Subject: Scanner bed for breast imaging, with operator's console

We build nuclear imaging equipment for hospitals and want to add a motorised scanner bed for positron imaging of the breast, 30 a year. The patient lies face down and one breast hangs through an opening. The detectors must view it from all round without touching it.

Patients weigh up to 135 kg. They also sit on the table's edge or step on any floor within reach. Allow for a breast 130 mm across at its root and 100 mm long. The field must be at least 180 mm wide and 90 mm high, and start no more than 30 mm below the opening's edge. Calibration phantoms are 60 to 220 mm thick and weigh 2 kg. Before a scan, staff need 150 mm of free height under the chest, reached from both sides.

Straight movements run at 10 mm/s, any turning at 10°/s. Anything that closes on a person may press with 100 N at most, and motion must stop if someone is trapped. Staff must then free them without power, pulling no harder than 100 N. Nothing may drop when the mains fails.

The bed must stay within 2.3 m by 0.9 m, its rim no higher than 1.25 m; we supply a step. The console gets 0.7 m by 0.7 m of floor. Together they may weigh 400 kg. Supply is 230 V, 1,000 W. Our acquisition crate (19 inch, 3 U, 13 kg) goes inside the bed. Half a litre of spilt liquid must not reach the electrics, and everything the patient touches must wipe clean. IEC 60601-1 applies.

We weld, machine and assemble in our own shop. Our mill travels 640 mm, and we can't commission hardened injection moulds.

The designer's answer:

**From patient to load cases**

1. A patient of 135 kg is 1,325 N. I place it on the dish, on the table's edge and on the bay's floor. The detectors carry only a 2 kg phantom, so the lift is sized by its own moving weight, 810 N.

**Seeing the breast from all round**

2. Two flat heads face each other and turn ±90°. A fixed ring open to 220 mm has a circumference of 691 mm. With blocks at 53 mm pitch that is 14 a row, or 28 in two rows, and it can't close on a 60 mm phantom. Two heads of 4 × 2 blocks need 16 and close from 250 to 50 mm.

3. The heads rise and the table stays. A rising table would lift 1,325 N of patient plus itself. Parked, the heads leave at least 170 mm under the roof; a 170 mm stroke brings them up.

4. A clear cup, 150 mm outside, keeps the breast on the axis. Heads 160 mm apart pass it at (160 − 150) / 2 − 0.5 of film = 4.5 mm.

**Getting close to the chest**

5. Under the chest, table and bay roof are one 3 mm steel plate, rolled to a 400 mm radius. The table's usual 15 mm pad on a 6 mm deck would put the heads 18 mm lower and the unseen strip at 46 mm. With steel, the heads stand 5.5 mm below the plate when the lift is on its upper buffer. Its switch stops them 2 mm sooner, where the crystals start 28 mm below the opening's edge. An 8 mm tungsten plate on each detector shields it from the chest.

**Where the lift fits**

6. Between floor pan (30 mm high) and subfloor (377 mm) there are 347 mm. The turning stage takes 103 and its travel 170, which leaves 74. A screw under the axis needs 170 of travel plus a 51 mm nut, and would block the cables. So the lift stands on a tower behind the bay, and two 10 mm steel cheeks reach forward.
   - Cheek, 95 mm high: 405 N × 450 mm / 15,040 mm³ = 12 MPa.
   - Guide blocks, 200 mm apart: 810 N × 0.64 m (from the axis to the lift screw) / 0.2 m / 2 = 1.3 kN each, against 17.8 kN.

**Three axes, and what each may do to a hand**

7. Lift: a 0.64 N m servo, 2:1 belt and 5 mm lead give 0.64 × 2 × 2π / 0.005 × 0.9 = 1,450 N against 810 N. The drive is set to stop at 150 N over or under the weight. The screw needs 0.64 N m to hold; a 2 N m spring-applied brake sits on the screw itself, so a broken belt drops nothing. A handwheel winds the lift against the brake.

8. Turn: the heads, about 15 kg each, need under 1 N m to reach 10°/s in half a second; seals and cables add friction. The servo, 5:1 gearbox and 90:1 worm give about 68 N m after losses. Held to 30, they would still press with more than 100 N within 300 mm of the axis, so the drive's limit follows the gap: 100 N × the faces' distance from the axis. It is 8 N m in a scan, 2.5 with the faces 50 mm apart and 12.5 at most. A worm can't be pushed back, so the wheel is clamped on its hub by springs and slips at 6 × 295 N × 0.12 × 2 × 0.081 m = 34 N m. That is 80 to 88 N at the outermost drum edge or grip rail end, depending on the gap. A crossed-roller bearing with a 115 mm bore carries the column and passes the cables.

9. Gap: one screw with right and left threads moves both heads. The servo could give 0.32 N m at the screw, but the pulley slips at 0.13. With 0.05 N m of friction, a head presses with 0.08 × 2π / 0.005 × 0.9 = 90 N. There is no brake, so staff can pull the heads apart by their grip rails.

10. The turning heads reach about 431 mm from the axis, and the bay's end walls stand at 470 mm. A hand fits in between, so those walls carry contact films. So do the heads' faces, tops, sides and backs and the drums' undersides; safety edges line the undersides of heads and beam. A touch on any of these stops all axes. The heads' edges and corners, the vent caps, the drums' sides and ends and the grip rails carry none, so each drive also switches off once its axis lags by 1 mm or 1°.

**A table people climb on**

11. A welded frame of box section and 10 mm plate carries the dish. A 30 × 2.5 mm tube runs under each edge. Its worst place is the overhang at the head end: 1,325 N × 180 mm / 1,372 mm³ = 174 MPa. IEC 60601-1 asks for 2.5 times as much tensile strength. S235 has 360 / 174 = 2.1, so the tubes are S355, with 470 / 174 = 2.7.

12. The bay's floor rests on a folded 4 mm subfloor. I estimate 243 MPa under a foot, for which S355 has only 470 / 243 = 1.9, and there is no room for a thicker sheet. So it is S700MC, with 750 / 243 = 3.1, folded to an inner radius of 6 mm.

13. The feet stand 242 mm from the middle. Sitting on the rim tips with 1,325 N × 0.101 m = 134 N m; the scanner's own weight, about 290 kg, resists with 688.

**Liquids, mains and cables**

14. Spills footward of the chest run to a gutter at the foot and into a one-litre bottle outside. The cup catches what runs into the hollow round the opening, and a collar guards the hole in the bay's floor. At the head end the dish falls toward the nose, which has no gutter.

15. Mains passes an inrush limiter and a 1 kVA isolation transformer. The supplies and crate are rated 600 + 150 + 150 = 900 W. The console runs on 24 V from the bed. Cables to the heads hang in a loop bent at 60 mm radius, clamped at half the stroke, and rise through the column.

**Making thirty a year**

- Frame: sawn box section, laser-cut plate and bent tube, welded and powder-coated.
- Shells, deck, cup and head covers: thermoformed with draft and rounded edges, since injection moulds are out.
- Knobs, drums, gutter and ring: sintered PA12, painted where hands or liquids reach.
- Moving plates and housings: 6061, milled. The cheeks are 697 mm long, beyond the mill, so they are laser-cut, then reamed and broached in a jig. One dowel of each pair stands in a slot, so hole spacing can't jam it.
- Bought: guides, screws, bearings, servos, crystals, photomultipliers, films and supplies.

**Assembly and service**

1. Weld and coat the frame; fit its feet.
2. Build the lift on its tower plate and bolt it in; add the hand drive.
3. Pin the turning stage between the cheeks.
4. Fit subfloor, beam and gap drive.
5. Build the heads on the bench, test for light leaks, and slide them on.
6. Fit trays and cables.
7. Close both shells and the foot panel; lay deck, ring, rim, pad, sheet and cup.

For service the rim peels off, and a shell comes away sideways with deck and pad in place, the far one once its handwheel is off.

**Check against the brief**

Four devices are still to be worked out: a holder for the phantoms, a cup that goes in from below, the lift's load cell and a gutter in the nose. The model that follows has none of them, and each holds up its release.

- 135 kg: shown only for the edge tubes, with a factor of 2.7, and by an estimated 3.1 for the subfloor, against 2.5. The deck under a knee, the chest plate, the outriggers and the bay floor's ABS edge, which runs past the subfloor 244 mm from the middle, have to be worked out. To be tested: the rim beyond the tubes' ends, sag of the chest plate over its 5.5 mm gap, and of the subfloor.
- Breast 130 × 100 mm: met; the cup is 146 mm wide inside at its mouth and 110 deep.
- View from all round: met, ±90° with two heads.
- Field: met, crystals cover 211 × 105 mm.
- Strip under the opening: 28 mm as drawn, against 30; tolerances that keep frame and lift within the other 2 have to be worked out.
- Phantoms: thickness met, as the switches stop the heads at 54 and 246 mm; holding them missed. What carries 2 kg on the axis, clear of the turning heads, has to be worked out. Round the raised cup the heads close only to 160; thinner phantoms need the cup out.
- Free height: missed. There are 170 mm over the parked heads, but the cup hangs about 110 mm into them and can't be lifted out under a patient, which leaves 60. It must go in from below, between the opened heads, once the breast is placed; how it is held has to be worked out.
- Speeds: met by lift and gap, whose motors turn at 240 rpm. The turn motor needs 750, which isn't shown until its torque limit is proven against the seals.
- Pressing force: missed by the lift, whose drive stops only at 150 N over or under its weight; films and edges should act first. It needs a load cell at its nut, set by test to stop it short of 100 N; how the nut bears on the cell, and where its cable runs, have to be worked out. The turn's limit keeps the heads' sides to 8 N m / 0.08 m = 100 N in a scan; whether 8 N m, and 2.5 with the faces 50 mm apart, overcome seals and cables is to be tested; if not, the bearing needs lighter seals. Between face and cup the turn's limit alone misses: a finger wedged there, 40 mm off the face's middle, would take 8 / 0.04 = 200 N, so the film must stop the turn first; to be tested too. The closing heads' 90 N rest on screw friction, without which they would be 147; to be tested, and a freer screw needs a pulley that slips sooner.
- Trapped person: to be tested. Films and edges stop the drives. At the heads' edges and corners, the vent caps, the drums' sides and ends and the grip rails, which have none, an axis that is held fast lags by 1 mm after 1 / 10 = 0.1 s, or by 1° as soon, and its drive switches off. Freeing takes about 50 N on the handwheel, up to 88 N to turn, plus the drag of seals and cables, and about 70 N to open the gap; to be tested. Should the turn take over 100 N, its clutch must get softer springs.
- Mains failure: met, 2 N m of brake against 0.64.
- Bed: met, 2.02 × 0.78 m over bottle, cables, knobs and handwheel; rim 1.11 m.
- Console: met, about 0.62 × 0.54 m.
- Mass: estimated at 335 kg; to be weighed.
- Crate: met; it ends 738 mm above the floor, under a frame rib at 815. Mains power: to be measured, since the 900 W leave out losses; if these exceed 100 W, the drives' currents must be capped.
- Spills: missed at the head end, where nothing collects them. The nose needs a drained gutter too; its room between posts and shell, and the way of its hose, have to be worked out. Elsewhere to be tested, above all with the cup out. Cleaning and the rest of IEC 60601-1: to be tested.
- Shop limits: met; the longest milled part, the beam, is 544 mm against 640, and nothing we make needs an injection mould.

A trade-off to put to the buyer: the two jog knobs sit 222 mm above the floor, so the operator crouches. One I don't accept: where the heads carry no film, only the drives' limits, the clutch and the slipping pulley limit a push until the axis lags and its drive switches off. Any such place that presses with over 100 N must get a film or edge too.

design.py (build123d, millimetres) builds the pieces and their assembly, and ends with product, the parts list, where each made piece names the folder of its shop programs. Its other words: bodies: what moves as one, the first standing still; joins: how the copies of a body hold; joints: a tree, each at 0 in the pose drawn; stops: copies that meet at the end of a range; couples: gears, screws, belts and cables; cables: drawn only; order: each copy with the way it comes from, and how far; show: about six seconds of the product at work; carries: the load of its use; yearly: how many are made in a year; spec: the ratings, loads, sizes and flows of such a product; turn: leaves its place by turning; drives: what moves each axis; tools: tool points with their payload. Part 1 of 7:

FILE: design.py
"""Prone breast PET scanner: a dished table over a bay, in which two detector heads lift, turn and close; and its console."""

import functools
import math
from bisect import bisect
from collections import namedtuple

from build123d import *


def grid(xs, ys):
    return [(x, y) for x in xs for y in ys]


def pm(value):
    return (-value, value)


# ---- Body
SHELL_WALL = 4
SHELL_FOOT = 8  # the skirt's gap to the floor
SEAM = 0.4  # each shell ends this far from the middle plane and from the foot panel
LEAN = 1.3  # the walls lean in by this angle
NOSE_X, WIDEST_X, FOOT_X = -593, 140, 1300
HALF_WIDTH, FOOT_HALF_WIDTH = 362, 264
NOSE_FULLNESS = (3.6, 2.5)  # powers of the nose's ellipse
CORNER_X, CORNER_R = 1274, 40  # where the foot corner begins, and its radius
# x, top of the rim, lower edge of the rim, middle of the dish, rise of the dish at DISH_REACH
TOP_ROWS = [(-660, 815, 779, 860, 0), (-570, 876, 840, 892, 10), (-460, 948, 908, 922, 42), (-290, 1030, 990, 940, 96), (-130, 1084, 1043, 944, 134),
            (80, 1106, 1066, 944, 152), (330, 1088, 1050, 932, 149), (780, 1014, 973, 900, 124), (1100, 956, 914, 882, 97), (1300, 917, 872, 877, 55), (1400, 897, 851, 875, 35)]
RIM_TOP, RIM_LOW, DISH_MIDDLE, DISH_RISE = 1, 2, 3, 4  # columns of TOP_ROWS
DISH_REACH, DISH_ROUND = 300, 220
HOLLOW, HOLLOW_REACH = 31, 290  # the chest sinks by this much, down to the steel over the heads
# share of the way from nose to foot corner, width of the rim
RIM_ROWS = [(0, 52), (0.08, 50), (0.16, 41), (0.3, 34), (0.6, 33), (1, 32)]
RIM_SKIRT, RIM_LAP, RIM_DIP = 5, 14, 18  # stands proud of the shell, laps over it, dips under the ankles
TONGUE_T, TONGUE_HALF, TONGUE_LOW = 24, 185, 860  # the rim closes the dish's low foot end
PAD_T, DECK_T, CHEST_SHEET_T = 15, 6, 3
BREAST_OPENING = 180
CHEST_SHEET = [(-190, -272), (0, -294), (185, -296), (185, 346), (30, 330), (-190, 284)]
# Round the bay: x, z in the middle plane; x, z under the window's flare; radius of the flare
BAY_ROWS = [(0, 390, 0, 385, 72), (150, 390, 150, 385, 72), (300, 390, 300, 385, 72), (390, 390, 392, 385, 72), (438, 396, 442, 391, 74),
            (463, 425, 468, 421, 76), (470, 485, 475, 483, 78), (470, 570, 475, 570, 80), (470, 680, 475, 680, 82), (470, 790, 475, 790, 86),
            (462, 850, 468, 856, 88), (428, 884, 434, 896, 88), (360, 897, 362, 924, 82), (240, 905, 240, 960, 70), (100, 908, 100, 982, 60),
            (-40, 909, -40, 985, 52), (-170, 908, -170, 966, 46), (-290, 903, -290, 928, 36), (-380, 890, -382, 898, 27), (-435, 871, -438, 877, 21),
            (-463, 843, -467, 846, 18), (-470, 800, -475, 801, 18), (-470, 720, -475, 720, 18), (-470, 600, -475, 600, 18), (-470, 495, -475, 493, 24),
            (-463, 427, -468, 423, 38), (-438, 396, -442, 391, 56), (-390, 390, -392, 385, 68), (-300, 390, -300, 385, 72), (-150, 390, -150, 385, 72)]
BAY_DRAFT = 5  # the bay widens by this much at least toward each window
FLARE_CREASE = 10  # the flare meets the wall at this angle
FLOOR_Z, ROOF_Z = BAY_ROWS[0][1], 909
FLOOR_HOLE, ROOF_HOLE = 200, (550, 210)  # for the column, and for the heads to rise to the chest bearer
RING, RING_LIP = (155, 125), 3.5  # half axes of its flange, and the wall of its lip; it lines the breast opening
CUP_D, CUP_DEEP, CUP_WALL, CUP_DRAFT, CUP_LIP = 150, 110, 2, 2, 6  # the clear cup in which the breast hangs; CUP_LIP rounds its mouth
CUP_Z, CUP_SEAT = 912, (166, 2)  # the ring's shoulder that it rests on: height, bore and thickness
# Contact films on the bay's end walls, in the body's colour: end, side and reach from the middle plane
WALL_FILMS = {"Near foot film": (1, -1, 255), "Far foot film": (1, 1, 255), "Near nose film": (-1, -1, 200), "Far nose film": (-1, 1, 200)}
WALL_FILM_X, WALL_FILM_SEAM, WALL_FILM_HOLE = 425, 2, 12  # where they begin on floor and roof, their distance from the seam, and their holes round screw heads
DECK_WINDOW, DECK_WINDOW_X = (264, 174), 3  # half axes and middle; here the pad lies on the chest bearer
COLLAR_BORE, COLLAR_D, COLLAR_SLOPE = 186, 250, 1  # keeps spills from the floor hole
KNOB_D, KNOB_X, KNOB_Z = 180, (-145, 132), 222

# ---- Heads; a head's own y runs outward from its face
GAP, GAP_LEAST, GAP_MOST = 160, 50, 250
HEAD_W, HEAD_DEPTH, HEAD_BACK_R = 310, 292, 560  # at the drum's height; the walls lean as the body's do
HEAD_LOW, HEAD_TOP, HEAD_FLAT, HEAD_SLOPE, HEAD_CREASE = 408, 734, 72, 10, 100  # the top falls outward from a soft crease
SAFETY_EDGE, FILM_T = (10, 6), 0.5  # width and height of the switching strips under heads and beam
EDGE_CARRIER = (8, 8)  # widens the cover's rim to a seat for the whole edge
HEAD_WALL, HEAD_EDGE, HEAD_TRIM = 3, 22, 0.2  # the cover is trimmed so far behind the face
DRUM_D, DRUM_L, DRUM_Y, DRUM_Z = 160, 88, 152, 505
DRUM_FILM_ARC, DRUM_FILM_Z, DRUM_LEAD = 110, (2, 81), (234, 68, 12)  # the contact film under a drum; angle, radius and height of its lead
TUBE_D, TUBE_WALL, TUBE_BEND = 22, 2, 33
GRIP_X, GRIP_Y, GRIP_REACH = 226, 233, 383  # the rail's distance from the middle, its elbow, and its reach past the face
VENT_D, VENT_L, VENT_Y, VENT_Z = 46, 20, 223, 448

# ---- Console; its own x runs from the operator to the screen
CONSOLE_AT, CONSOLE_TURN = (1130, -819), 14.5
PLINTH_L, PLINTH_W, PLINTH_X, PLINTH_LOW, PLINTH_TOP, PLINTH_R = 532, 524, -6, 20, 80, 55
# z, front face, back edge of the sides
CONSOLE_ROWS = [(20, -174, 250), (80, -171, 249), (200, -168, 242), (350, -171, 223), (530, -186, 192), (680, -207, 160), (783, -224, 134), (840, -234, 119)]
CONSOLE_CORNER, CONSOLE_HALF, CONSOLE_DRAFT = 45, 227, 1  # the half width holds at the plinth, at x = 0
CONSOLE_WALL, SIDE_T = 4, 3
DESK_LOW, DESK_TOP = 783, 795
DESK_BACK, DESK_EDGE = 132, 5
KEYBOARD, KEYBOARD_X, KEYBOARD_SUNK = (125, 260, 6), -60, 4
HANDLE_X, HANDLE_Z, HANDLE_OUT, HANDLE_BEND = (-160, 108), 764, 40, 26
HINGE_X, HINGE_Z = 104, 815
LID_W, LID_L, LID_HEEL, LID_T, LID_R, BEZEL_T = 424, 383, 12, 34, 28, 6
LID_TILT, LID_MORE, LID_SHUT = 20, 10, 90.5  # back from upright, how much further it opens, and forward from upright onto the desk
KNUCKLE_W, LID_NOTCH = 214, 20
SCREEN, SCREEN_AT = (338, 270), 205  # 17 inch, 5:4; its middle above the hinge
CONSOLE_FLANGE = -92  # the white front laps under the dark sides as far as this

# ---- The figure on the table: trunk sections (x, y, z, half width, half height), limbs (from, to, radii), ball joints
FIGURE_TRUNK = [[(-128, 0, 1046, 60, 45), (-100, 0, 1046, 125, 78), (-20, 0, 1034, 150, 105), (90, 0, 1029, 142, 113), (200, -10, 1028, 108, 88), (235, -14, 1028, 96, 76)],
                [(305, -22, 1020, 102, 80), (350, -24, 1022, 124, 92), (440, -26, 1021, 140, 97), (510, -28, 1012, 134, 88), (545, -30, 1004, 110, 62)]]
FIGURE_LIMBS = [((-425, 0, 1040), (-150, 0, 1046), (16, 68, 86, 88, 80, 64, 30)), ((-165, 0, 1046), (-110, 0, 1046), (26, 38, 40)), ((220, -12, 1029), (320, -22, 1019), (70, 78, 72)),
                ((590, -104, 1001), (870, -106, 968), (54, 64, 60, 46)), ((590, 40, 982), (870, 20, 949), (54, 64, 60, 46)),
                ((925, -110, 959), (1275, -142, 944), (40, 52, 44, 29)), ((925, 16, 938), (1275, 4, 930), (40, 52, 44, 29)),
                ((1352, -146, 880), (1346, -146, 1008), (14, 32, 38, 33, 14)), ((1352, 2, 868), (1346, 2, 1000), (14, 32, 38, 33, 14)),
                ((10, -192, 1088), (-222, -237, 1087), (42, 50, 46, 36)), ((-262, -242, 1086), (-496, -259, 1072), (34, 43, 38, 27)), ((-528, -261, 1064), (-714, -270, 969), (21, 33, 29, 7)),
                ((-72, 178, 1069), (-232, 261, 1092), (42, 48, 44, 35)), ((-270, 272, 1091), (-498, 289, 1071), (34, 41, 37, 27)), ((-530, 290, 1060), (-711, 290, 943), (21, 33, 29, 7))]
FIGURE_BALLS = [((566, -102, 1002), 50), ((566, 42, 985), 50), ((897, -108, 963), 43), ((897, 18, 944), 43), ((1298, -144, 944), 30), ((1298, 3, 931), 30),
                ((36, -172, 1084), 52), ((-242, -240, 1087), 33), ((-513, -260, 1070), 26), ((-52, 158, 1062), 50), ((-250, 269, 1092), 33), ((-515, 290, 1068), 26)]
# Screw heads and slots in its joints (ball, way it faces), cross pins (limb, share of its length, radius there), and flat palms (limb, side)
FIGURE_PIVOTS = [(4, (0, -0.9, 0.4)), (5, (0, -0.8, 0.6)), (6, (-0.1, -0.2, 1)), (8, (0, -0.9, 0.3)), (10, (0, -0.9, 0.5))]
FIGURE_SLOTS = [(0, (0, -0.3, 1)), (2, (0, -0.3, 1)), (3, (0, -0.3, 1)), (6, (0, -0.9, 0.4)), (7, (0, -0.5, 0.9))]
FIGURE_PINS, FIGURE_PALMS = [(3, 0.85, 54), (4, 0.85, 54), (10, 0.3, 43)], [(11, 1), (14, -1)]
PIVOT_HEAD, PIVOT_SHANK, PIVOT_SUNK, JOINT_SLOT, JOINT_PIN, PALM_SLOPE = (22, 3), (8, 16), 5, (5, 12), 7, 7

# ---- Frame
BAR, RAIL_H, BOX_WALL, BOX_R = 40, 60, 4, 6
FRAME_LOW, FRAME_Y = 30, 180
FRAME_TOP = FRAME_LOW + RAIL_H
NOSE_POST_X, NOSE_POST_Y, NOSE_POST_TOP = -510, 42, 870
TOWER_POST_X, FOOT_POST_X, POST_TOP, SHELF_Z = 620, 1280, 760, 600
FRAME_NOSE = NOSE_POST_X + BAR / 2
WEB_T = 10  # side beams and ribs
WEB_Y = FRAME_Y + BAR / 2 - WEB_T
# The side beam's lower edge: an arch over the window, then a foot on each post
WEB_ARCH = [(-478, 840), (-468, 862), (-440, 887), (-374, 906), (-250, 929), (-55, 942), (145, 940), (338, 922), (403, 914), (435, 901), (463, 879), (481, 846), (488, 800)]
WEB_TAIL = [(488, POST_TOP), (680, POST_TOP), (740, 815), (1170, 800), (1220, POST_TOP), (FOOT_X, POST_TOP)]
RIBS = {"Tower rib": (TOWER_POST_X, POST_TOP), "Knee rib": (950, 815), "Foot rib": (1250, POST_TOP)}  # x, lower edge
NOSE_RIB_Z = (820, 890)
TAB, TAB_T, TAB_X, DECK_HOLE = 30, 10, (-330, 330, 700, 1150), 8.5  # the wide holes let the deck grow with heat
BEARER_Z, BEARER_R, BEARER_T, BEARER_HOLE = 913, 400, 3, 188  # the rolled plate under the chest: its lowest line and radius on top
SLEEVE_D, PAN_T, PAN_GAP, PAN_HOLE = 14, 1.5, 6, 30
FOOT_AT, FOOT_LUG, FOOT_LUG_Z, FOOT_LUG_T, FOOT_H = grid((-300, 1020), pm(242)), 60, 52, 15, 35
# A tube under each edge of the deck: corners of the far one's axis; and the outriggers that bear it: x on the tube, lower edge on the side beam
EDGE_D, EDGE_WALL, EDGE_BEND = 30, 2.5, 540
EDGE_CORNERS = [(-370, 252, 947), (-260, 284, 995), (-120, 304, 1036), (40, 311, 1057), (210, 308, 1051), (420, 302, 1027), (700, 283, 979), (900, 267, 946), (1080, 243, 913), (1240, 218, 880)]
OUTRIGGERS = {"Head outrigger": (-190, 938), "Chest outrigger": (100, 943), "Hip outrigger": (365, 924), "Tower outrigger": (620, 860), "Knee outrigger": (950, 830), "Foot outrigger": (1200, 820)}
OUTRIGGER_CHIN, SHELL_HOLE = ((8, -26), -8), 6.5  # its corner under the tube and the lower end of its tip; a shell's holes are wide, and let it grow with heat
STRAP, STRAP_X, MAGNET, STRIKER = (150, 30, 10), (680, 1254), (20, 6), (30, 1.5)  # the skirts hold to magnets on the straps' ends
FLOOR_POST_X, SUBFLOOR_END, SUBFLOOR_Z, SUBFLOOR_T, SUBFLOOR_DEEP, SUBFLOOR_HOLE = pm(365), 385, 377, 4, 36, 190
FLOOR_POST_Y, FLOOR_POST_TOP, SEAM_STRIP = FRAME_Y + BAR, 371, (275, 30, 8)
GUTTER, GUTTER_Z, GUTTER_WALL = (38, 330), (828, 840, 853), 2.5  # its floor at the drain and at its ends, and its top
DRAIN_Y, HOSE, HOSE_BEND, SPOUT_L, HOSE_SLOT = 25, (10, 14), 60, 20, (750, 30, 16)  # the hose leaves by a slot in the foot panel: its height, length and width
BOTTLE, BOTTLE_CAP, BOTTLE_Z = (90, 190), (50, 20), 400
PENDANT, PENDANT_AT, PENDANT_COIL = (44, 54, 160), (-115, 440), (17, 6, 28)  # radius, pitch and turns of its cable
HOLDER_T, HOLDER_H, HOLDER_PLAY, HOLDER_EAR = 3, 80, 0.5, 8  # the pockets on the foot panel that take bottle and pendant
LUG_W, LUG_H, LUG_T, LUG_HOLE = 30, 36, 8, 30  # bonded to a cover; its hole stands this far from the wall
MOUNT, MOUNT_Z = 15, (600, 720)
PANEL_SCREW_Z, LOOSE_M4 = (150, 430, 710), 5.5  # a wide hole, for the scatter of the welded frame
PANEL_INLET, PANEL_SOCKET, PANEL_FAN, PANEL_STOP, PANEL_RESET, PANEL_VENT = (80, 200), (-80, 200), (-50, 660), (100, 700), (100, 620), (0, 330)
FAR_STOP = (700, 800)
PANEL_PENDANT = (-135, 200)

# ---- Bought guides and screws
Guide = namedtuple("Guide", "width height waist screw sink top gap block_w block_l steel_l hole_x hole_y")
GUIDE_20, GUIDE_15 = Guide(20, 17.5, 14.6, 5, 8.5, 30, 4.6, 44, 77.5, 50.5, 36, 32), Guide(15, 15, 11, 4, 5.3, 28, 4.3, 34, 61.4, 39.4, 26, 26)
RAIL_PITCH, RAIL_SEAT = 60, 2
BallNut = namedtuple("BallNut", "screw body length flange flats circle bolt")
NUT_20, NUT_16 = BallNut(20, 36, 51, 58, 44, 47, 6), BallNut(16, 28, 50, 48, 40, 38, 5)
NUT_FLANGE_T, NUT_ANGLES, LEAD = 10, (0, 45, 135, 180, 225, 315), 5
Bearing = namedtuple("Bearing", "bore outside width split")
BEARING_15, BEARING_12 = Bearing(15, 32, 9, 20.4), Bearing(12, 28, 8, 17.1)
Servo = namedtuple("Servo", "square length pilot circle bolt shaft reach")
LIFT_SERVO, TURN_SERVO, GAP_SERVO = Servo(60, 110, 50, 70, 5, 14, 30), Servo(42, 180, 35, 50, 4, 10, 28), Servo(40, 80, 30, 46, 4, 8, 25)
Belt = namedtuple("Belt", "pitch teeth land centres")
LIFT_BELT, GAP_BELT = Belt(5, 70, 0.57, 98.7), Belt(3, 68, 0.38, 56.2)  # HTD 5M and 3M
BELT_W, PULLEY_TEETH, PULLEY_FACE, PULLEY_RIM, PULLEY_HUB = 9, (40, 20), 10, 1, 8
PRESS, JOURNAL = 0.02, 0.01  # a hole that holds an outer ring or a pin is this much smaller, a shaft that holds an inner ring this much larger
# Bore, outside, thickness
WIDE_WASHER, PANEL_WASHER, LEG_WASHER, LOCK_WASHER, EARTH_TAG = (6.4, 18, 1.6), (4.3, 12, 1), (8.4, 21, 4), (5.3, 10, 1), (5.3, 10, 0.8)
CLAMP, CLAMP_JAWS, CLAMP_WAY = (20, 110, 35), (92, 8), 24  # grips all cables of the carriage, so far from its foot
LOOP_X, LOOP_BEND, LOOP_LOW = 450, 60, 66  # the service loop hangs from a clamp here, at the height of half the stroke; its least radius, and its lowest point
CLIP_D, CLIP_W, CLIP_T, CLIP_BEND, CLIP_HOLE, CLIP_SCREW, CLIP_END = 8, 10, 1.2, 1, 4.4, 12, 17
FLAT = 1  # on every shaft that a set screw or a D bore drives
FAN, FAN_T, FAN_BORE, FAN_PITCH = 80, 25, 76, 71.5

# ---- Lift
LIFT_STROKE = 170
TOWER_T, TOWER_HALF, TOWER_Z, TOWER_BOLT_Z = 15, 198, (95, 602), (130, 330, 530)
TOWER_BACK = TOWER_POST_X - BAR / 2
TOWER_X = TOWER_BACK - TOWER_T
TOWER_WINDOW, ARCH_HALF, ARCH_Z = (38, 236, 474), 50, 140  # the nut housing passes the window, the cables the arch
BLOCK_SEAT, BLOCK_SEAT_T, NUT_PLAY = (52, 195, 520), 1, 0.4  # the bearing blocks' seat is milled to size from the rails' side; the nut is centred on its screw, then tightened
LIFT_RAIL_Y, LIFT_RAIL_L, LIFT_RAIL_Z, LIFT_BLOCK_Z = 110, 460, 335, (150, 350)
CARRIAGE_T, CARRIAGE_HALF, CARRIAGE_Z = 15, 145, (106, 400)
CARRIAGE_BACK = TOWER_X + RAIL_SEAT - GUIDE_20.top
CARRIAGE_X = CARRIAGE_BACK - CARRIAGE_T
SCREW_X, LIFT_BUFFER_X, LIFT_BUFFER = 642, 683, (20, 25)
HOUSING_HALF, HOUSING_END, HOUSING_Z, HOUSING_H = 32, 697, 250, 40
BLOCK_HALF, BLOCK_DOWEL_Y, LOW_BLOCK_T, TOP_BLOCK_T, MOTOR_PLATE_T = 42, 15, 20, 25, 6
LOW_BLOCK_Z, TOP_BLOCK_Z = HOUSING_Z - LIFT_BUFFER[1] - LOW_BLOCK_T, HOUSING_Z + HOUSING_H + LIFT_STROKE + LIFT_BUFFER[1]
MOTOR_PLATE_Z = TOP_BLOCK_Z + TOP_BLOCK_T
LOCK_NUT_H, LIFT_BELT_Z = 14, 532
BRAKE_D, BRAKE_H, BRAKE_CIRCLE, BRAKE_SHAFT = 76, 37, 66, 10
SWITCH_LEAD = 2  # the switches of lift and gap act so far ahead of the buffers
LIFT_SWITCH_AT = grid([68], (CARRIAGE_Z[0] + SWITCH_LEAD, CARRIAGE_Z[1] + LIFT_STROKE - SWITCH_LEAD))
CHEEK_T = 10
CHEEK = [(-140, 135), (-140, 195), (450, 195), (492, 240), (492, 390), (CARRIAGE_BACK, 390), (CARRIAGE_BACK, 100), (200, 100)]
CHEEK_SCREW_X, CHEEK_SCREW_Z, CHEEK_DOWEL_X, CHEEK_DOWEL_Z = (-120, -40, 40, 120), (120, 205, 300, 375), pm(62), (180, 325)
DOWEL_SLOT_TRAVEL, DOWEL_SLOT_PLAY = 2, 0.04  # a dowel's room along and across its slot
# A handwheel on the far wall winds the lift against its brake, 5 mm a turn
HAND_BRACKET, HAND_BRACKET_T, HAND_BRACKET_SCREWS = [(-57, -40), (64, -40), (64, 295), (-14, 295), (-14, 250), (6, 230), (6, 150), (-57, 150)], 8, (-25, 55, 135)
GEARBOX, GEAR_CENTRES, GEAR_D, GEAR_W, GEAR_JOURNAL, GEAR_HUB = (65, 40, 38), 25, 24.5, 12, 18, 8
HAND_SHAFT_D, HAND_SHAFT_PLAY, HAND_SHAFT_Y, HAND_SHAFT_HOLE, HAND_FLAT = 12, 0.02, (-18, 378), 15, 14
PILLOW_Y, PILLOW, PILLOW_PITCH, PILLOW_RING, PILLOW_COLLAR = 280, (71, 16, 6), 56, 17, 8  # UP001
HANDWHEEL_D, HANDWHEEL_Y, HANDWHEEL_SCREW_Z = 160, 342, 5

# ---- Turn
TURN_RANGE = 90
STAGE_X, STAGE_Z, STAGE_T, STAGE_HOLE = (-145, 175), 150, 20, 192
SLEW_BORE, SLEW_D, SLEW_H, SLEW_PITCH, SLEW_INNER, SLEW_OUTER, SLEW_SINK = 115, 240, 28, 178, 139, 217, 8.6  # crossed roller bearing and its bolt circles
SLEW_Z = STAGE_Z + STAGE_T - RAIL_SEAT
HUB_D, HUB_H, CABLE_BORE, SPIGOT = 160, 40, 100, 6
MODULE, WHEEL_TEETH, WHEEL_T, HELIX, BACKLASH = 2, 90, 20, 3.58, 0.15
WHEEL_Z = SLEW_Z - HUB_H - WHEEL_T
# Slip clutch: the wheel is free on the hub's boss, and springs squeeze it between the hub's flange and a pressure ring
WHEEL_BORE, HUB_BOSS_H, CLUTCH_D, HUB_FLANGE_T, PRESSURE_RING_T, CLUTCH_CIRCLE = 154, 18.5, 170, 2, 5, 130
SHOULDER_SCREW_D = 6  # shoulder diameter, h8
SHOULDER_SCREW_L = 10  # shoulder length, +0.25 / 0
SHOULDER_SCREW_M = 5  # thread, major diameter
SHOULDER_SCREW_PITCH = 0.8  # thread pitch
SHOULDER_SCREW_B = 9.5  # thread length below the shoulder, neck included
SHOULDER_SCREW_NECK = 3.86  # neck diameter between thread and shoulder
SHOULDER_SCREW_NECKW = 2.4  # neck length, without thread
SHOULDER_SCREW_RELIEF = 2  # grinding relief under the head, where the shoulder doesn't guide
SHOULDER_SCREW_HEAD = 10  # head diameter
SHOULDER_SCREW_K = 4.5  # head height
SHOULDER_SCREW_HEX = 3  # hexagon socket, across flats
SHOULDER_SCREW_SOCKET = 2.4  # socket depth
DISC_SPRING, DISC_COUNT = (6.2, 12.5, 0.5), 6  # DIN 2093 B 12.5
STACK_FITTED = SHOULDER_SCREW_L - PRESSURE_RING_T - WHEEL_T + HUB_BOSS_H
WORM_D, WORM_THREAD, WORM_NECK, WORM_END, WORM_Y = 32, 56, 24, 114, 106.3
WORM_Z, WORM_LEAD = WHEEL_Z + WHEEL_T / 2, math.pi * MODULE / math.cos(math.radians(HELIX))
WORM_BLOCK_X, WORM_BLOCK, WORM_BLOCK_LOW = 75, (62, 20), 96
COUPLING_X, COUPLING = 102, (25, 30)
BRACKET_X, BRACKET = 138, (70, 12)
SCALE_Z, SCALE_D, SCALE_H, READER_ANGLE, READER = 130, 172, 6, 150, (30, 30, 20)
DOG_Z, DOG, DOG_REACH = 143, (12, 80), 139  # it reaches a switch 92 degrees either way, and a pin at 95
TURN_SWITCH_R, TURN_SWITCH_ANGLES, TURN_STOP_R, TURN_STOP_ANGLES, TURN_STOP_OUT = 133, (4, 176), 127, (10, 170), 13
CLAMP_X = 160
LOOP_WAY = STAGE_Z - CLAMP_WAY + LIFT_STROKE / 2
COLUMN_D, COLUMN_WALL, COLUMN_FOOT, COLUMN_FLOOR = 180, 12, 164, 16
COLUMN_Z, COLUMN_ANGLES = SLEW_Z + SLEW_H, (20, 90, 160, 200, 270, 340)

# ---- Gap
GAP_RANGE = ((GAP_LEAST - GAP) / 2, (GAP_MOST - GAP) / 2)
BEAM_HALF, BEAM_END, BEAM_Z, BEAM_T, BEAM_HOLE = 108, 272, 405, 20, 70
BEAM_TOP = BEAM_Z + BEAM_T
GAP_RAIL_X, GAP_RAIL_L, GAP_BLOCK_Y = 60, 540, (33, 99)
SADDLE_HALF, SADDLE_Y, SADDLE_T, SADDLE_NOTCH = 130, (-5, 137), 12, (38, 60)
SADDLE_Z = BEAM_TOP - RAIL_SEAT + GUIDE_15.top
SADDLE_TOP = SADDLE_Z + SADDLE_T
GAP_SCREW_Z, NUT_BLOCK_Y, NUT_BLOCK = 488, 5, (68, 30)
END_T, END_TOP, GAP_BELT_Y, GAP_SLOT = 12, 514, 292, (2, 5)  # travel and width of the slots that tighten the belt
END_SEAT, WAVE_WASHER, WAVE_PRESS = 10, (22.5, 27.5, 0.4), 0.4  # the near bearing floats, and the washer holds the far one on its seat's floor
END_FLOAT = END_SEAT - BEARING_12.width
GAP_READER_AT, GAP_TAPE, BEAM_LEAD = (93, 141), (10, 124, 1.5), (102, -17)
POST_X, POST_D, ROOF_POST_TOP, GAP_BUFFER = 97, 20, 520, 10
GUARD_HALF, GUARD_L, GUARD_LOW, GUARD_T, GUARD_R = 112, 270, 470, 1.5, 2
GAP_SWITCH_Y, GAP_SWITCH = (GAP_LEAST / 2 + SADDLE_Y[0] + SWITCH_LEAD, GAP_MOST / 2 + SADDLE_Y[1] - SWITCH_LEAD), (18, 34, 24)
HEAD_LANE, MOTOR_LANE, CLIP_Y, BEAM_EARTH = -18, 27, (60, 185), (-25, -90)  # where cables run along the beam

# ---- Inside a head
FACE_T, FACE_CUT, FILM_Z, FILM_LEAD, LEAD_HOLE = 3, (114, 524), (568, 733), (52, 574), 5.5  # the film laps over the seam between face plate and cover
TOP_FILM_END, TOP_LEAD_Y, EDGE_LEAD_Y, LEAD_X, LEAD_Z = 247, 110, 100, 139, 590  # leads pass the side plates' windows, and drop between plate and cover
FILM_FOOT = (148, 468, 600)  # the face film is wider at its foot, beside the face plate's cut: half width, and its ends
FLAP_LOW, FLAP_NOTCH = 412, (196, 520)  # the top film's flaps end here, and leave room for vent cap and grip rail
FLAP_SLITS = [(118, -20, 90, 706), (125, TOP_FILM_END, 320, 400), (30, TOP_FILM_END, 320, 674)]  # distance from the middle, ends, and lower edge
SIDE_X, SIDE_PLATE_T, SIDE_TOP, SIDE_STEP, SIDE_BACK = 118, 12, 728, (213, 480), 253
SIDE_PLATE = [(FACE_T, SADDLE_TOP), (SIDE_STEP[0], SADDLE_TOP), SIDE_STEP, (SIDE_BACK, SIDE_STEP[1]), (SIDE_BACK, 600), (HEAD_FLAT, SIDE_TOP), (FACE_T, SIDE_TOP)]
SIDE_WINDOW = (75, 190, 500, 615)
RAIL_CLAMP, RAIL_CLAMP_T, RAIL_CLAMP_SLIT = (-25, 29, -19, 45), 16, 2  # its edges, from the grip rail's axis
RAIL_PINCH, RAIL_CLAMP_HOLES, RAIL_CLAMP_SINK = 19, grid((-15, 9), [34]), 6.5
# At full lift the crystals end 26 below the lowest point of the opening's edge
DETECTOR_Z, DETECTOR_LOW, TUBE_PITCH, CRYSTAL_T, GUIDE_T, PMT_T, PMT_BASE = 669, -63, 53, 20, 3, 29, 20
PMT_W, CRYSTAL_W, SEPTUM_T, SEPTUM_PLAY, WINDOW_T = 52, 51.8, 0.5, 0.1, 1  # a tube of 52 +-0.3 lies in a cell of 52.5
TUBES_AT = grid([TUBE_PITCH * (k - 1.5) for k in range(4)], pm(TUBE_PITCH / 2))
DETECTOR_FRONT = FACE_T + WINDOW_T
DETECTOR_BACK = DETECTOR_FRONT + CRYSTAL_T + GUIDE_T + PMT_T
GASKET_FREE, GASKET_T, SPACER_D, BAFFLE_T, STANDOFF = 3, 2, 5, 3, 10  # spacers stop the baffle when the foam has given a third
HEAD_CLIP_Y, HEAD_CLIP_Z, HEAD_EARTH = 160, 645, (215, 565)
BOARD_T, READOUT, READOUT_DROP = 1.6, (232, 114), 5  # the board's middle lies so far below the tubes'
READOUT_HOLES = grid(pm(111), [45]) + grid((-111, -45, 45, 111), [-52.5])
BOARD_POST_D, BOARD_POST_Z = 8, 17  # three posts back the board where its plugs are pushed in; so far above the tubes' middle
BASE_GAP, TUBE_LEAD_HOLE, TUBE_PLUG = 2.5, 12, (15, 5)  # a tube's base ends short of the board; its lead passes a hole, to a plug so far aside and so high
SHIELD_W, SHIELD_T, SHIELD_SCREW_X = 235, 8, 45
HV_MODULE, HV_Y, HV_LANE = (170, 40, 18), 35, 20
LEDGE_X, LEDGE_Y, LEDGE_L, LEDGE_T, LEDGE_H = 112, 175, 70, 8, 30
HEAD_FAN_Z, GRILLE_HOLE, DRUM_BOSS_CIRCLE, DRUM_BOSSES, VENT_BORE = 520, 22, 140, (90, 210, 330), 25

# ---- Electrics
TRAY_X, TRAY_T = (715, 1210), 5
TRANSFORMER_AT, TRANSFORMER = (1110, 75), (170, 85)
MOTION_SUPPLY_AT, MOTION_SUPPLY = (1085, -85), (225, 124, 41)
DETECTOR_SUPPLY_AT, DETECTOR_SUPPLY = (930, 105), (159, 97, 30)
DRIVE_AT, DRIVE = [(800, -120), (800, -60), (800, 0)], (118, 34, 75)
CONTACTOR_AT, CONTACTOR = [(888, -120), (940, -120)], (45, 58, 57)
MODULES = {"Backup supply": ((1103, -175), (100, 46, 125)), "Motion protector": ((1000, -174), (44, 44, 80)),  # place and size
           "Detector protector": ((880, 178), (44, 40, 80)), "Safety controller": ((990, 178), (90, 40, 115)), "Inrush limiter": ((1110, 181), (90, 35, 55))}
MODULE_EAR_T = 4
INTERLOCK_AT, INTERLOCK, INTERLOCK_HOLES = (920, -10), (100, 80), grid(pm(45), pm(35))
EARTH_AT, EARTH_BAR_AT, EARTH_BAR, STRAP_EARTH = (790, 110), (785, 70), (80, 10, 12), 140
CRATE_AT, CRATE = (962, 0), (440, 300, 133)  # 19 inch, 3 U

# ---- Inside the console
CASTOR_H, CASTOR_AT, CASTOR_PITCH, BASE_T, BASE_INSET = 68, grid((-191, 179), pm(180)), 48, 8, 22
CASTOR_WHEEL, CASTOR_TRAIL, CASTOR_PLATE = (50, 20), 23, 4
LEG, LEG_X, LEG_Y, LEG_LEAN = 25, (-50, 218), 110, 8.6
CHANNEL_X, CHANNEL_T, CHANNEL_LOW = (-176, 122), 3, 748
LEG_TOP = DESK_LOW - CHANNEL_T
BACK_SCREWS_UP, BACK_SOCKET, BACK_VENT, SIDE_STOP = (80, 620), (0, 110), (0, 300), (0, 670)
CABINET_LUG_X, COMPUTER_X, COMPUTER = (-40, 120), 80, (200, 180, 70)
HINGE_D, HINGE_Y, HINGE_SHAFT, HINGE_BORE, HINGE_TAB = 20, (65, 103), 12, 7, (118, 158, 44)
LID_WALL, LID_SIDE, LID_FLOOR, DISPLAY = 5, 26, 6, (358, 296)
BEZEL_SCREW_Y, BEZEL_SINK, BEZEL_INSERT = (60, 330), 7, (4, 4)
DESK_HOLE, GROMMET_HOLE, CABLE_HOLES = 25, 20, [(KEYBOARD_X, 0), (HINGE_X, 0)]


# ---------------------------------------------------------------- Helpers
DOWN, UP = (Align.CENTER, Align.CENTER, Align.MAX), (Align.CENTER, Align.CENTER, Align.MIN)
X, Y, Z = Vector(1, 0, 0), Vector(0, 1, 0), Vector(0, 0, 1)


def tan(degrees):
    return math.tan(math.radians(degrees))


def block(x0, x1, y0, y1, z0, z1):
    return Solid.make_box(x1 - x0, y1 - y0, z1 - z0, Plane((x0, y0, z0)))


def facing(at, way, across=None):
    """A place whose z points the given way: out of a hole, or from a screw's tip to its head."""
    return Plane(origin=at, z_dir=way, x_dir=across).location


def circle_of(diameter, angles):
    return [(diameter / 2 * math.cos(math.radians(a)), diameter / 2 * math.sin(math.radians(a))) for a in angles]


def through(rows, x, column):
    """A smooth curve through one column of a table, read at x."""
    k = min(max(bisect([row[0] for row in rows], x) - 1, 0), len(rows) - 2)
    before, a, b, after = rows[max(k - 1, 0)], rows[k], rows[k + 1], rows[min(k + 2, len(rows) - 1)]
    step, t = b[0] - a[0], (x - a[0]) / (b[0] - a[0])
    out, on = (b[column] - before[column]) / (b[0] - before[0]), (after[column] - a[column]) / (after[0] - a[0])
    return (1 - t) ** 2 * ((1 + 2 * t) * a[column] + t * step * out) + t * t * ((3 - 2 * t) * b[column] + (t - 1) * step * on)


def normal_of(surface, u, v):
    return (surface(u + 0.01, v) - surface(u - 0.01, v)).cross(surface(u, v + 0.01) - surface(u, v - 0.01)).normalized()


def beneath(surface, u, v, depth):
    """The point of surface(u, v), moved by depth along its normal, which points into the material."""
    return surface(u, v) + normal_of(surface, u, v) * depth


def chain(*points):
    return [Edge.make_line(a, b) for a, b in zip(points, points[1:])]


def skinned(*runs):
    """One solid lofted through runs of sections, each run beginning where the last one ends."""
    faces = [face for run in runs for face in Shell.make_loft(run, ruled=len(run) == 2).faces()]
    return Solid(Shell([*faces, Face(runs[0][0]), Face(runs[-1][-1])]))


# ---------------------------------------------------------------- Screws and their holes
HERE = Location()
PITCH = {3: 0.5, 4: 0.7, 5: 0.8, 6: 1, 8: 1.25, 12: 1, 16: 2, 22: 1.5}
CLEARANCE = {3: 3.4, 4: 4.5, 4.2: 4.5, 5: 5.5, 5.5: 6.1, 6: 6.6, 8: 9}
COUNTERBORE = {3: 6.5, 4: 8, 5: 10, 6: 11}
PILOT = {4.2: 3.3, 5.5: 4.3}
CAP, BUTTON, FLANGED, SHOULDER, TAPPING = "ISO4762", "ISO7380", "ISO7380-2", "ISO7379", "TAPPING"
SCREW_HEADS = {CAP: {3: (5.5, 3), 4: (7, 4), 5: (8.5, 5), 6: (10, 6), 8: (13, 8)}, BUTTON: {4: (7.6, 2.2), 5: (9.5, 2.75), 6: (10.5, 3.3)},
               FLANGED: {4: (9.4, 2.2)}, TAPPING: {4.2: (8, 3.5), 5.5: (10.4, 4.5)}}
DOWEL, SET_SCREW_L = 6, 6


class Screws:
    """Like screws. A place lies under a head, its z pointing out of the hole; grip is what a screw passes before its thread bites.
    The places are given in the frame of a part that stands at each of "on", in a group that stands at each of "groups"."""

    def __init__(self, standard, size, length, grip, local, on=(HERE,), groups=(HERE,)):
        self.standard, self.size, self.length, self.grip, self.local = standard, size, length, grip, local
        self.places = [frame * place for frame in on for place in local]
        self.copies = [group * place for group in groups for place in self.places]

    def seen_from(self, frame):
        return self.local if frame is None else [frame.inverse() * place for place in self.places]


def pointing(way, points):
    return [facing(point, way) for point in points]


def level(z, points, way=Z):
    return pointing(way, [(x, y, z) for x, y in points])


def on_x(x, y=0, z=0):
    """The frame of a plate that stands across x: its own x and y are y and z."""
    return facing((x, y, z), X, Y)


def on_y(y, x=0, z=0):
    """The frame of a plate that stands across y and reaches from there toward -y: its own x and y are x and z."""
    return facing((x, y, z), -Y, X)


def bore(diameter, depth, places, above=0):
    with Locations(*[place * Pos(0, 0, above) for place in places]):
        Cylinder(diameter / 2, depth + above, align=DOWN, mode=Mode.SUBTRACT)


def clearance_holes(screws, frame=None, sunk=0, wide=0):
    bore(wide or CLEARANCE[screws.size], screws.grip + 1, screws.seen_from(frame), above=1)
    if sunk:
        bore(COUNTERBORE[screws.size], 0, screws.seen_from(frame), above=sunk)


def tap(size, depth, mouths, beyond=0):
    """Threads that take a stud so deep: blind ones with the tap's lead and the core hole, others right through by "beyond"."""
    pitch = PITCH[size]
    bore(size, depth + (beyond or 2 * pitch), mouths, above=0.5)
    if not beyond:
        bore(round(size - pitch + 0.01, 1), depth + 4 * pitch, mouths)


def mouths_of(screws, frame=None):
    return [place * Pos(0, 0, -screws.grip) for place in screws.seen_from(frame)]


def tapped_holes(screws, frame=None, beyond=0):
    if screws.standard == TAPPING:
        bore(PILOT[screws.size], screws.length - screws.grip + 2, mouths_of(screws, frame), above=0.5)
    else:
        tap(screws.size, screws.length - screws.grip, mouths_of(screws, frame), beyond)


def dowel_holes(dowels, frame, tight=0):
    bore(dowels.size - tight, dowels.length + 2, dowels.seen_from(frame), above=1)


def dowel_slots(places):
    """Of a pair of dowels, the first stands in a reamed hole, and the second in a slot that points at it."""
    with Locations(*places):
        SlotCenterToCenter(DOWEL_SLOT_TRAVEL, DOWEL + DOWEL_SLOT_PLAY, mode=Mode.SUBTRACT)


def thread(size, start, end, male=False, pitch=None):
    return {"male": male, "d": size, "pitch": pitch or PITCH[size], "from": [round(c, 3) for c in start], "to": [round(c, 3) for c in end]}


def threads_of(screws, frame=None):
    """The tapped holes of a bought part."""
    return [thread(screws.size, mouth.position, (mouth * Pos(0, 0, screws.grip - screws.length - 1)).position) for mouth in mouths_of(screws, frame)]


def make_screw(screws):
    across, high = SCREW_HEADS[screws.standard][screws.size]
    r, tip = screws.size / 2, -screws.length
    with BuildPart() as screw:
        with BuildSketch(Plane.XZ):
            point = [(0.2 * r, tip), (r, tip + 1.6 * r)] if screws.standard == TAPPING else [(0.8 * r, tip), (r, tip + 0.2 * r)]
            with BuildLine():
                if screws.standard == CAP:
                    Polyline((0, tip), *point, (r, 0), (across / 2, 0), (across / 2, 0.9 * high), (0.45 * across, high), (0, high), close=True)
                else:
                    Polyline((across / 4, high), (0, high), (0, tip), *point, (r, 0), (across / 2, 0), (across / 2, 0.15 * high))
                    RadiusArc((across / 2, 0.15 * high), (across / 4, high), -0.6 * across)
            make_face()
        revolve(axis=Axis.Z)
        with BuildSketch(Plane.XY.offset(high)):
            RegularPolygon(across / 4.6, 6)
        extrude(amount=-0.6 * high, mode=Mode.SUBTRACT)
    return screw.part


def make_pin(diameter, length):
    with BuildPart() as pin:
        Cylinder(diameter / 2, length, align=UP)
        chamfer(pin.edges().filter_by(GeomType.CIRCLE), diameter / 10)
    return pin.part


def make_set_screw():
    with BuildPart() as screw:
        Cylinder(2, SET_SCREW_L, align=DOWN)
        chamfer(screw.edges().sort_by(Axis.Z)[0], 0.45)
        with BuildSketch():
            RegularPolygon(1, 6, major_radius=False)
        extrude(amount=-2.3, mode=Mode.SUBTRACT)
    return screw.part


def make_nut(size, flats, high):
    with BuildPart() as nut:
        with BuildSketch():
            RegularPolygon(flats / 2, 6, major_radius=False)
            Circle(size / 2, mode=Mode.SUBTRACT)
        extrude(amount=high)
    return nut.part


def make_ring(inside, outside, high):
    with BuildPart() as ring:
        Cylinder(outside / 2, high, align=UP)
        Cylinder(inside / 2, high, align=UP, mode=Mode.SUBTRACT)
    return ring.part


def make_nylon_nut():
    with BuildPart() as nut:
        add(make_nut(8, 13, 6.8))
        turned((8, 6.8), (12.2, 6.8), (10.4, 9.2), (8, 9.2))
    return nut.part


def make_insert(outside, length):
    with BuildPart() as insert:
        Cylinder(outside / 2, length, align=DOWN)
        Cylinder((outside - 1) / 2, length, align=DOWN, mode=Mode.SUBTRACT)
    return insert.part


def turned(*profile):
    """Revolves (diameter, z) corners about z."""
    with BuildSketch(Plane.XZ) as section:
        Polygon(*[(d / 2, z) for d, z in profile], align=None)
    revolve(section.sketch, axis=Axis.Z)


def shaft_flat(diameter, start, end):
    add(block(diameter / 2 - FLAT, diameter, -diameter, diameter, start, end), mode=Mode.SUBTRACT)


def span(x0, x1, y0, y1, radius=0, mode=Mode.ADD):
    """A rectangle between given edges."""
    with Locations(((x0 + x1) / 2, (y0 + y1) / 2)):
        RectangleRounded(x1 - x0, y1 - y0, radius, mode=mode) if radius else Rectangle(x1 - x0, y1 - y0, mode=mode)


def vent_slots(at, length, count, width=5, mode=Mode.SUBTRACT):
    with Locations(at), GridLocations(0, 2 * width, 1, count):
        SlotOverall(length, width, mode=mode)


# ---------------------------------------------------------------- The body's surfaces
def half_width(x, z):
    """Half the body's width: a full ellipse round the nose, a slow taper to the feet."""
    lean = z * tan(LEAN)
    if x > WIDEST_X:
        return HALF_WIDTH - lean - (HALF_WIDTH - FOOT_HALF_WIDTH) * ((x - WIDEST_X) / (FOOT_X - WIDEST_X)) ** 2
    return (HALF_WIDTH - lean) * max(1 - ((WIDEST_X - x) / (WIDEST_X - NOSE_X - lean)) ** NOSE_FULLNESS[0], 0) ** (1 / NOSE_FULLNESS[1])


@functools.cache
def side_line(z):
    """The near side's outline at height z, from the nose to the foot corner."""
    nose = NOSE_X + z * tan(LEAN)
    xs = [nose + d for d in (2, 9, 30, 70, 130, 210, 320, 450, 600)] + [200, 400, 600, 800, 1000, 1150, CORNER_X]
    ends = [Vector(tan(1), -1).normalized(), Vector(1, half_width(CORNER_X - 1, z) - half_width(CORNER_X, z)).normalized()]
    return Edge.make_spline([(nose, 0, z), *[(x, -half_width(x, z), z) for x in xs]], ends, scale=False)


STATIONS = [k / 100 for k in (0, 2, 4, 6, 8, 10, 12, 14, 16, 19, 22, 26, 30, 36, 44, 52, 60, 70, 80, 90, 100)]


def inside_line(z, inset):
    """The same, moved inward by inset(station)."""
    side = side_line(z)
    return [side @ s + Z.cross(side % s) * inset(s) for s in STATIONS]


def corner_centre(z):
    return side_line(z) @ 1 + Z.cross(side_line(z) % 1) * CORNER_R


def plan(z, inset):
    """The near half of the body at height z; it runs out past the middle plane and the foot panel, as the forming tool does."""
    side, points = side_line(z), inside_line(z, lambda s: inset)
    wall = Edge.make_spline(points, [side % 0 * side.length, side % 1 * side.length], parameters=STATIONS, scale=False)
    end = corner_centre(z) + (-Y).rotate(Axis.Z, 80) * (CORNER_R - inset)
    tail = Vector(end.X + (12 - end.Y) * tan(10), 12, z)
    return Wire([wall, Edge.make_tangent_arc(points[-1], side % 1, end), *chain(end, tail, Vector(points[0].X - 12 * tan(1), 12, z), points[0])])


@functools.cache
def hull(inset):
    return Solid.make_loft([plan(-30 - inset, inset), plan(1110 + inset, inset)], ruled=True)


def wall_place(x, z, side, inset=0):
    """A place on the side wall (side -1: near), z pointing outward and y upward."""
    at, out = min(hull(inset).find_intersection_points(Axis((x, 0, z), -Y)), key=lambda found: found[0].Y)
    out = Vector(out.X, -side * out.Y, out.Z)
    return facing((at.X, -side * at.Y, at.Z), out, Z.cross(out))


BAY_STEPS = [0]
for a, b in zip(BAY_ROWS, BAY_ROWS[1:] + BAY_ROWS[:1]):
    BAY_STEPS.append(BAY_STEPS[-1] + math.dist(a[2:4], b[2:4]))
BAY_CURVES = [Edge.make_spline([(r[k], r[4], r[k + 1]) for r in BAY_ROWS], periodic=True, parameters=BAY_STEPS).geom_adaptor() for k in (0, 2)]

def bay_point(s, v):
    """The near half of the bay: s runs round it, v from the middle plane (0) to the flare (100) and round that into the side wall (200)."""
    read = lambda k, at: Vector(BAY_CURVES[k].Value(at % BAY_STEPS[-1]))
    middle, side, along = read(0, s), read(1, s), read(1, s + 0.5) - read(1, s - 0.5)
    radius, out = side.Y, Vector(along.Z, 0, -along.X).normalized()
    width = lambda p: half_width(p.X, p.Z)
    slope = (width(side + out * radius) - width(side)) / radius
    first, last = math.atan((3 * (side - middle).dot(out) - 2 * BAY_DRAFT) / 280), math.pi / 2 - math.atan(slope)

    def flare(turn):
        bent = min(turn, last - math.radians(FLARE_CREASE))
        run = (turn - bent) * radius
        wide, deep = radius * (1 - math.cos(bent)) + run * math.sin(bent), radius * math.sin(bent) + run * math.cos(bent)
        p = side + out * wide
        return Vector(p.X, radius * (math.cos(math.radians(FLARE_CREASE)) - math.cos(last)) / math.sin(last) + slope * wide - deep - width(p), p.Z)

    if v > 100:
        return flare(first + (last + 0.2 - first) * (v - 100) / 100)
    f, start = v / 100, flare(first)
    p = middle + out * BAY_DRAFT * f + (start - middle - out * BAY_DRAFT) * f ** 3
    return Vector(p.X, start.Y * f, p.Z)


@functools.cache
def bay(depth):
    """The near half of the bay as a solid, grown by depth."""
    steps = [a + (b - a) * k for a, b in zip(BAY_STEPS, BAY_STEPS[1:]) for k in (0, 0.5)]

    def ring(v, y=None):
        points = [beneath(bay_point, s, v, depth) for s in steps]
        return Wire([Edge.make_spline([p if y is None else (p.X, y, p.Z) for p in points], periodic=True, parameters=steps + BAY_STEPS[-1:])])

    tunnel = [ring(-5, 14), *[ring(v) for v in (16, 37, 58, 79, 99.9)]]
    flare = [tunnel[-1], *[ring(v) for v in (112.5, 125, 137.5, 150, 162.5, 175, 187.5, 200)]]
    return skinned(tunnel, flare, [flare[-1], ring(200, -420)])


def rim_line(lift):
    """The rim's lower edge seen from the side, raised by lift."""
    return Edge.make_spline([(x, 0, through(TOP_ROWS, x, RIM_LOW) + lift) for x in range(-660, 1401, 103)])


@functools.cache
def under_rim(lift, reach=420):
    line = rim_line(lift).moved(Pos(0, -reach, 0))
    a, b = line @ 0, line @ 1
    return Solid.extrude(Face(Wire([line, *chain(b, Vector(b.X, b.Y, -100), Vector(a.X, a.Y, -100), a)])), Y * 2 * reach)


def dish_point(y, x):
    """The face that the patient lies on."""
    share = (math.hypot(1, y / DISH_ROUND) - 1) / (math.hypot(1, DISH_REACH / DISH_ROUND) - 1)
    hollow = HOLLOW * max(1 - abs(x / HOLLOW_REACH) ** 3, 0) ** 2
    return Vector(x, y, through(TOP_ROWS, x, DISH_MIDDLE) + through(TOP_ROWS, x, DISH_RISE) * share - hollow * (1 - share))


@functools.cache
def under_dish(depth):
    """All that lies more than depth under that face."""
    points = [[beneath(dish_point, y, x, depth) for y in range(-385, 386, 35)] for x in range(-560, 1361, 40)]
    return Solid.extrude(Face.make_surface_from_array_of_points(points, tol=0.02), Z * (-400 - depth))


def rim_width(station):
    return through(RIM_ROWS, station, 1)


@functools.cache
def dish_outline(gap):
    """The room inside the rim, less a gap, seen from above."""
    points = []
    for s in STATIONS:
        side = side_line(round(through(TOP_ROWS, (side_line(1000) @ s).X, RIM_LOW)))
        points.append(Vector(*tuple(side @ s + Z.cross(side % s) * (rim_width(s) + gap))[:2]))
    end = corner_centre(875).X + CORNER_R - rim_width(1) - gap
    near = Edge.make_spline([(points[0].X, 0), *points[1:-1], (end - 10, points[-1].Y)], [-Y * side.length, side % 1 * side.length], parameters=STATIONS, scale=False)
    far, corner = near.mirror(Plane.XZ), Vector(end, points[-1].Y + 10)
    turn = Edge.make_tangent_arc(near @ 1, near % 1, corner)
    return Face(Wire([near, turn, Edge.make_line(corner, (end, -corner.Y)), turn.mirror(Plane.XZ), far]))


def rim_section(at, inward, width, dip=0):
    """The rim's crowned section at a point of the shell's edge; it reaches below the rim's lower edge."""
    def point(n, drop):
        p = at + inward * n
        return Vector(p.X, p.Y, through(TOP_ROWS, p.X, RIM_TOP) - dip - drop)

    a, d = point(-RIM_SKIRT - 1, 64), point(width + 1, 64)
    crown = [point(-RIM_SKIRT, 20), point(-1, 7), point(9, 1), point(width / 2, 0), point(width - 9, 2), point(width - 2, 7), point(width, 15)]
    arch = Edge.make_spline(crown, [(crown[0] - a).normalized() * 14, (d - crown[-1]).normalized() * 9], parameters=list(range(7)), scale=False)
    return Wire([Edge.make_line(a, crown[0]), arch, *chain(crown[-1], d, a)])


@functools.cache
def rim_body():
    def along_side(s):
        side = side_line(round(through(TOP_ROWS, (side_line(1000) @ s).X, RIM_LOW)))
        return rim_section(side @ s, Z.cross(side % s) if s else X, rim_width(s))

    sides = [along_side(s) for s in (0, 0.03, 0.06, 0.09, 0.12, 0.15, 0.19, 0.23, 0.28, 0.34, 0.41, 0.49, 0.57, 0.65, 0.73, 0.82, 0.91, 1)]
    centre = corner_centre(875)
    corner = [sides[-1], *[rim_section(centre + (-Y).rotate(Axis.Z, a) * CORNER_R, Y.rotate(Axis.Z, a), rim_width(1)) for a in (30, 50, 70, 90)]]
    foot = [corner[-1], *[rim_section(Vector(centre.X + CORNER_R, centre.Y * f, 0), -X, rim_width(1), RIM_DIP * (1 - f * f) ** 2) for f in (0.8, 0.6, 0.4, 0.2, 0)]]
    near = skinned(sides, corner, foot)
    return near.fuse(near.mirror(Plane.XZ))


@functools.cache
def rim_seat():
    """What the rim's rebate sits on: both shells and the foot panel."""
    top = through(TOP_ROWS, FOOT_X, RIM_LOW)
    half = hull(-0.1) & block(-700, FOOT_X + SHELL_WALL + 0.3, -400, 0, top - 150, 1100)
    return half.fuse(half.mirror(Plane.XZ)) & under_rim(RIM_LAP)


# ---------------------------------------------------------------- Where the parts stand
HEADS = [Rot(0, 0, a) * Pos(0, GAP / 2, 0) for a in (0, 180)]  # far, near
CONSOLE = Pos(*CONSOLE_AT) * Rot(0, 0, CONSOLE_TURN)


def deck_underside(x, y):
    """The point of the deck's underside over x, y, and the way up through the deck there."""
    u, v = y, x
    for _ in range(8):
        point = beneath(dish_point, u, v, PAD_T + DECK_T)
        u, v = u + y - point.Y, v + x - point.X
    return point, -normal_of(dish_point, u, v)


def tab_place(x, side):
    """A tab lies against the deck and leans on the side beam with its lower edge."""
    y = WEB_Y - TAB / 2
    for _ in range(8):
        point, up = deck_underside(x, side * y)
        place = facing(point - up * (TAB_T + 0.15), up, Y.cross(up))
        y += WEB_Y - abs((place * Pos(0, side * TAB / 2, 0)).position.Y)
    return place


def rise_to(place, u, height):
    """How far up a place's y lies the point, u along its x, that has the height(x, y)."""
    v = 0
    for _ in range(6):
        point = (place * Pos(u, v)).position
        v += height(point.X, point.Y) - point.Z
    return v


Outrigger = namedtuple("Outrigger", "place tip screw")


def outrigger_at(x, side):
    """It stands square to tube and wall, its origin on the tube's axis and its x outward; its tip has a screw under the rim's lap."""
    a, b = next([Vector(c[0], side * c[1], c[2]) for c in pair] for pair in zip(EDGE_CORNERS, EDGE_CORNERS[1:]) if pair[1][0] > x)
    centre = a + (b - a) * (x - a.X) / (b.X - a.X)
    wall = wall_place(x, centre.Z, side, SHELL_WALL)
    out = Plane(wall).z_dir
    place, tip = facing(centre, (b - a - out * out.dot(b - a)) * side, out), out.dot(wall.position - centre) - 0.1
    return Outrigger(place, tip, rise_to(place, tip, lambda x, y: through(TOP_ROWS, x, RIM_LOW) + RIM_LAP / 2))


def lug_place(wall, z):
    """A lug stands at height z against the inside of a wall, its x pointing inward."""
    inward = -Plane(wall).z_dir
    return facing((wall.position.X, wall.position.Y, z), Z, (inward.X, inward.Y, 0))


def head_half(z, inset=0):
    return HEAD_W / 2 - inset - (z - DRUM_Z) * tan(LEAN)


def head_wall(side, y, z):
    """A place on a head's side, z pointing outward."""
    return facing((side * head_half(z), y, z), (side, 0, tan(LEAN)), Y)


def console_half(x, z):
    """Half the console's width under its dark sides."""
    return CONSOLE_HALF - (z - PLINTH_TOP) * tan(LEAN) + x * tan(CONSOLE_DRAFT)


def side_place(side, x=0, z=PLINTH_TOP, out=0):
    """A place on the inner face of a dark side, or so far outside it: z outward, x level."""
    way = Vector(-tan(CONSOLE_DRAFT), side, tan(LEAN)).normalized()
    return facing(Vector(x, side * console_half(x, z), z) + way * out, way, Z.cross(way))


def upright_side(side, out):
    """The frame of a plate in a dark side's plane, with its x along the console and its y up."""
    return side_place(side, out=out) if side < 0 else side_place(side, out=out + SIDE_T) * Rot(0, 180, 0)
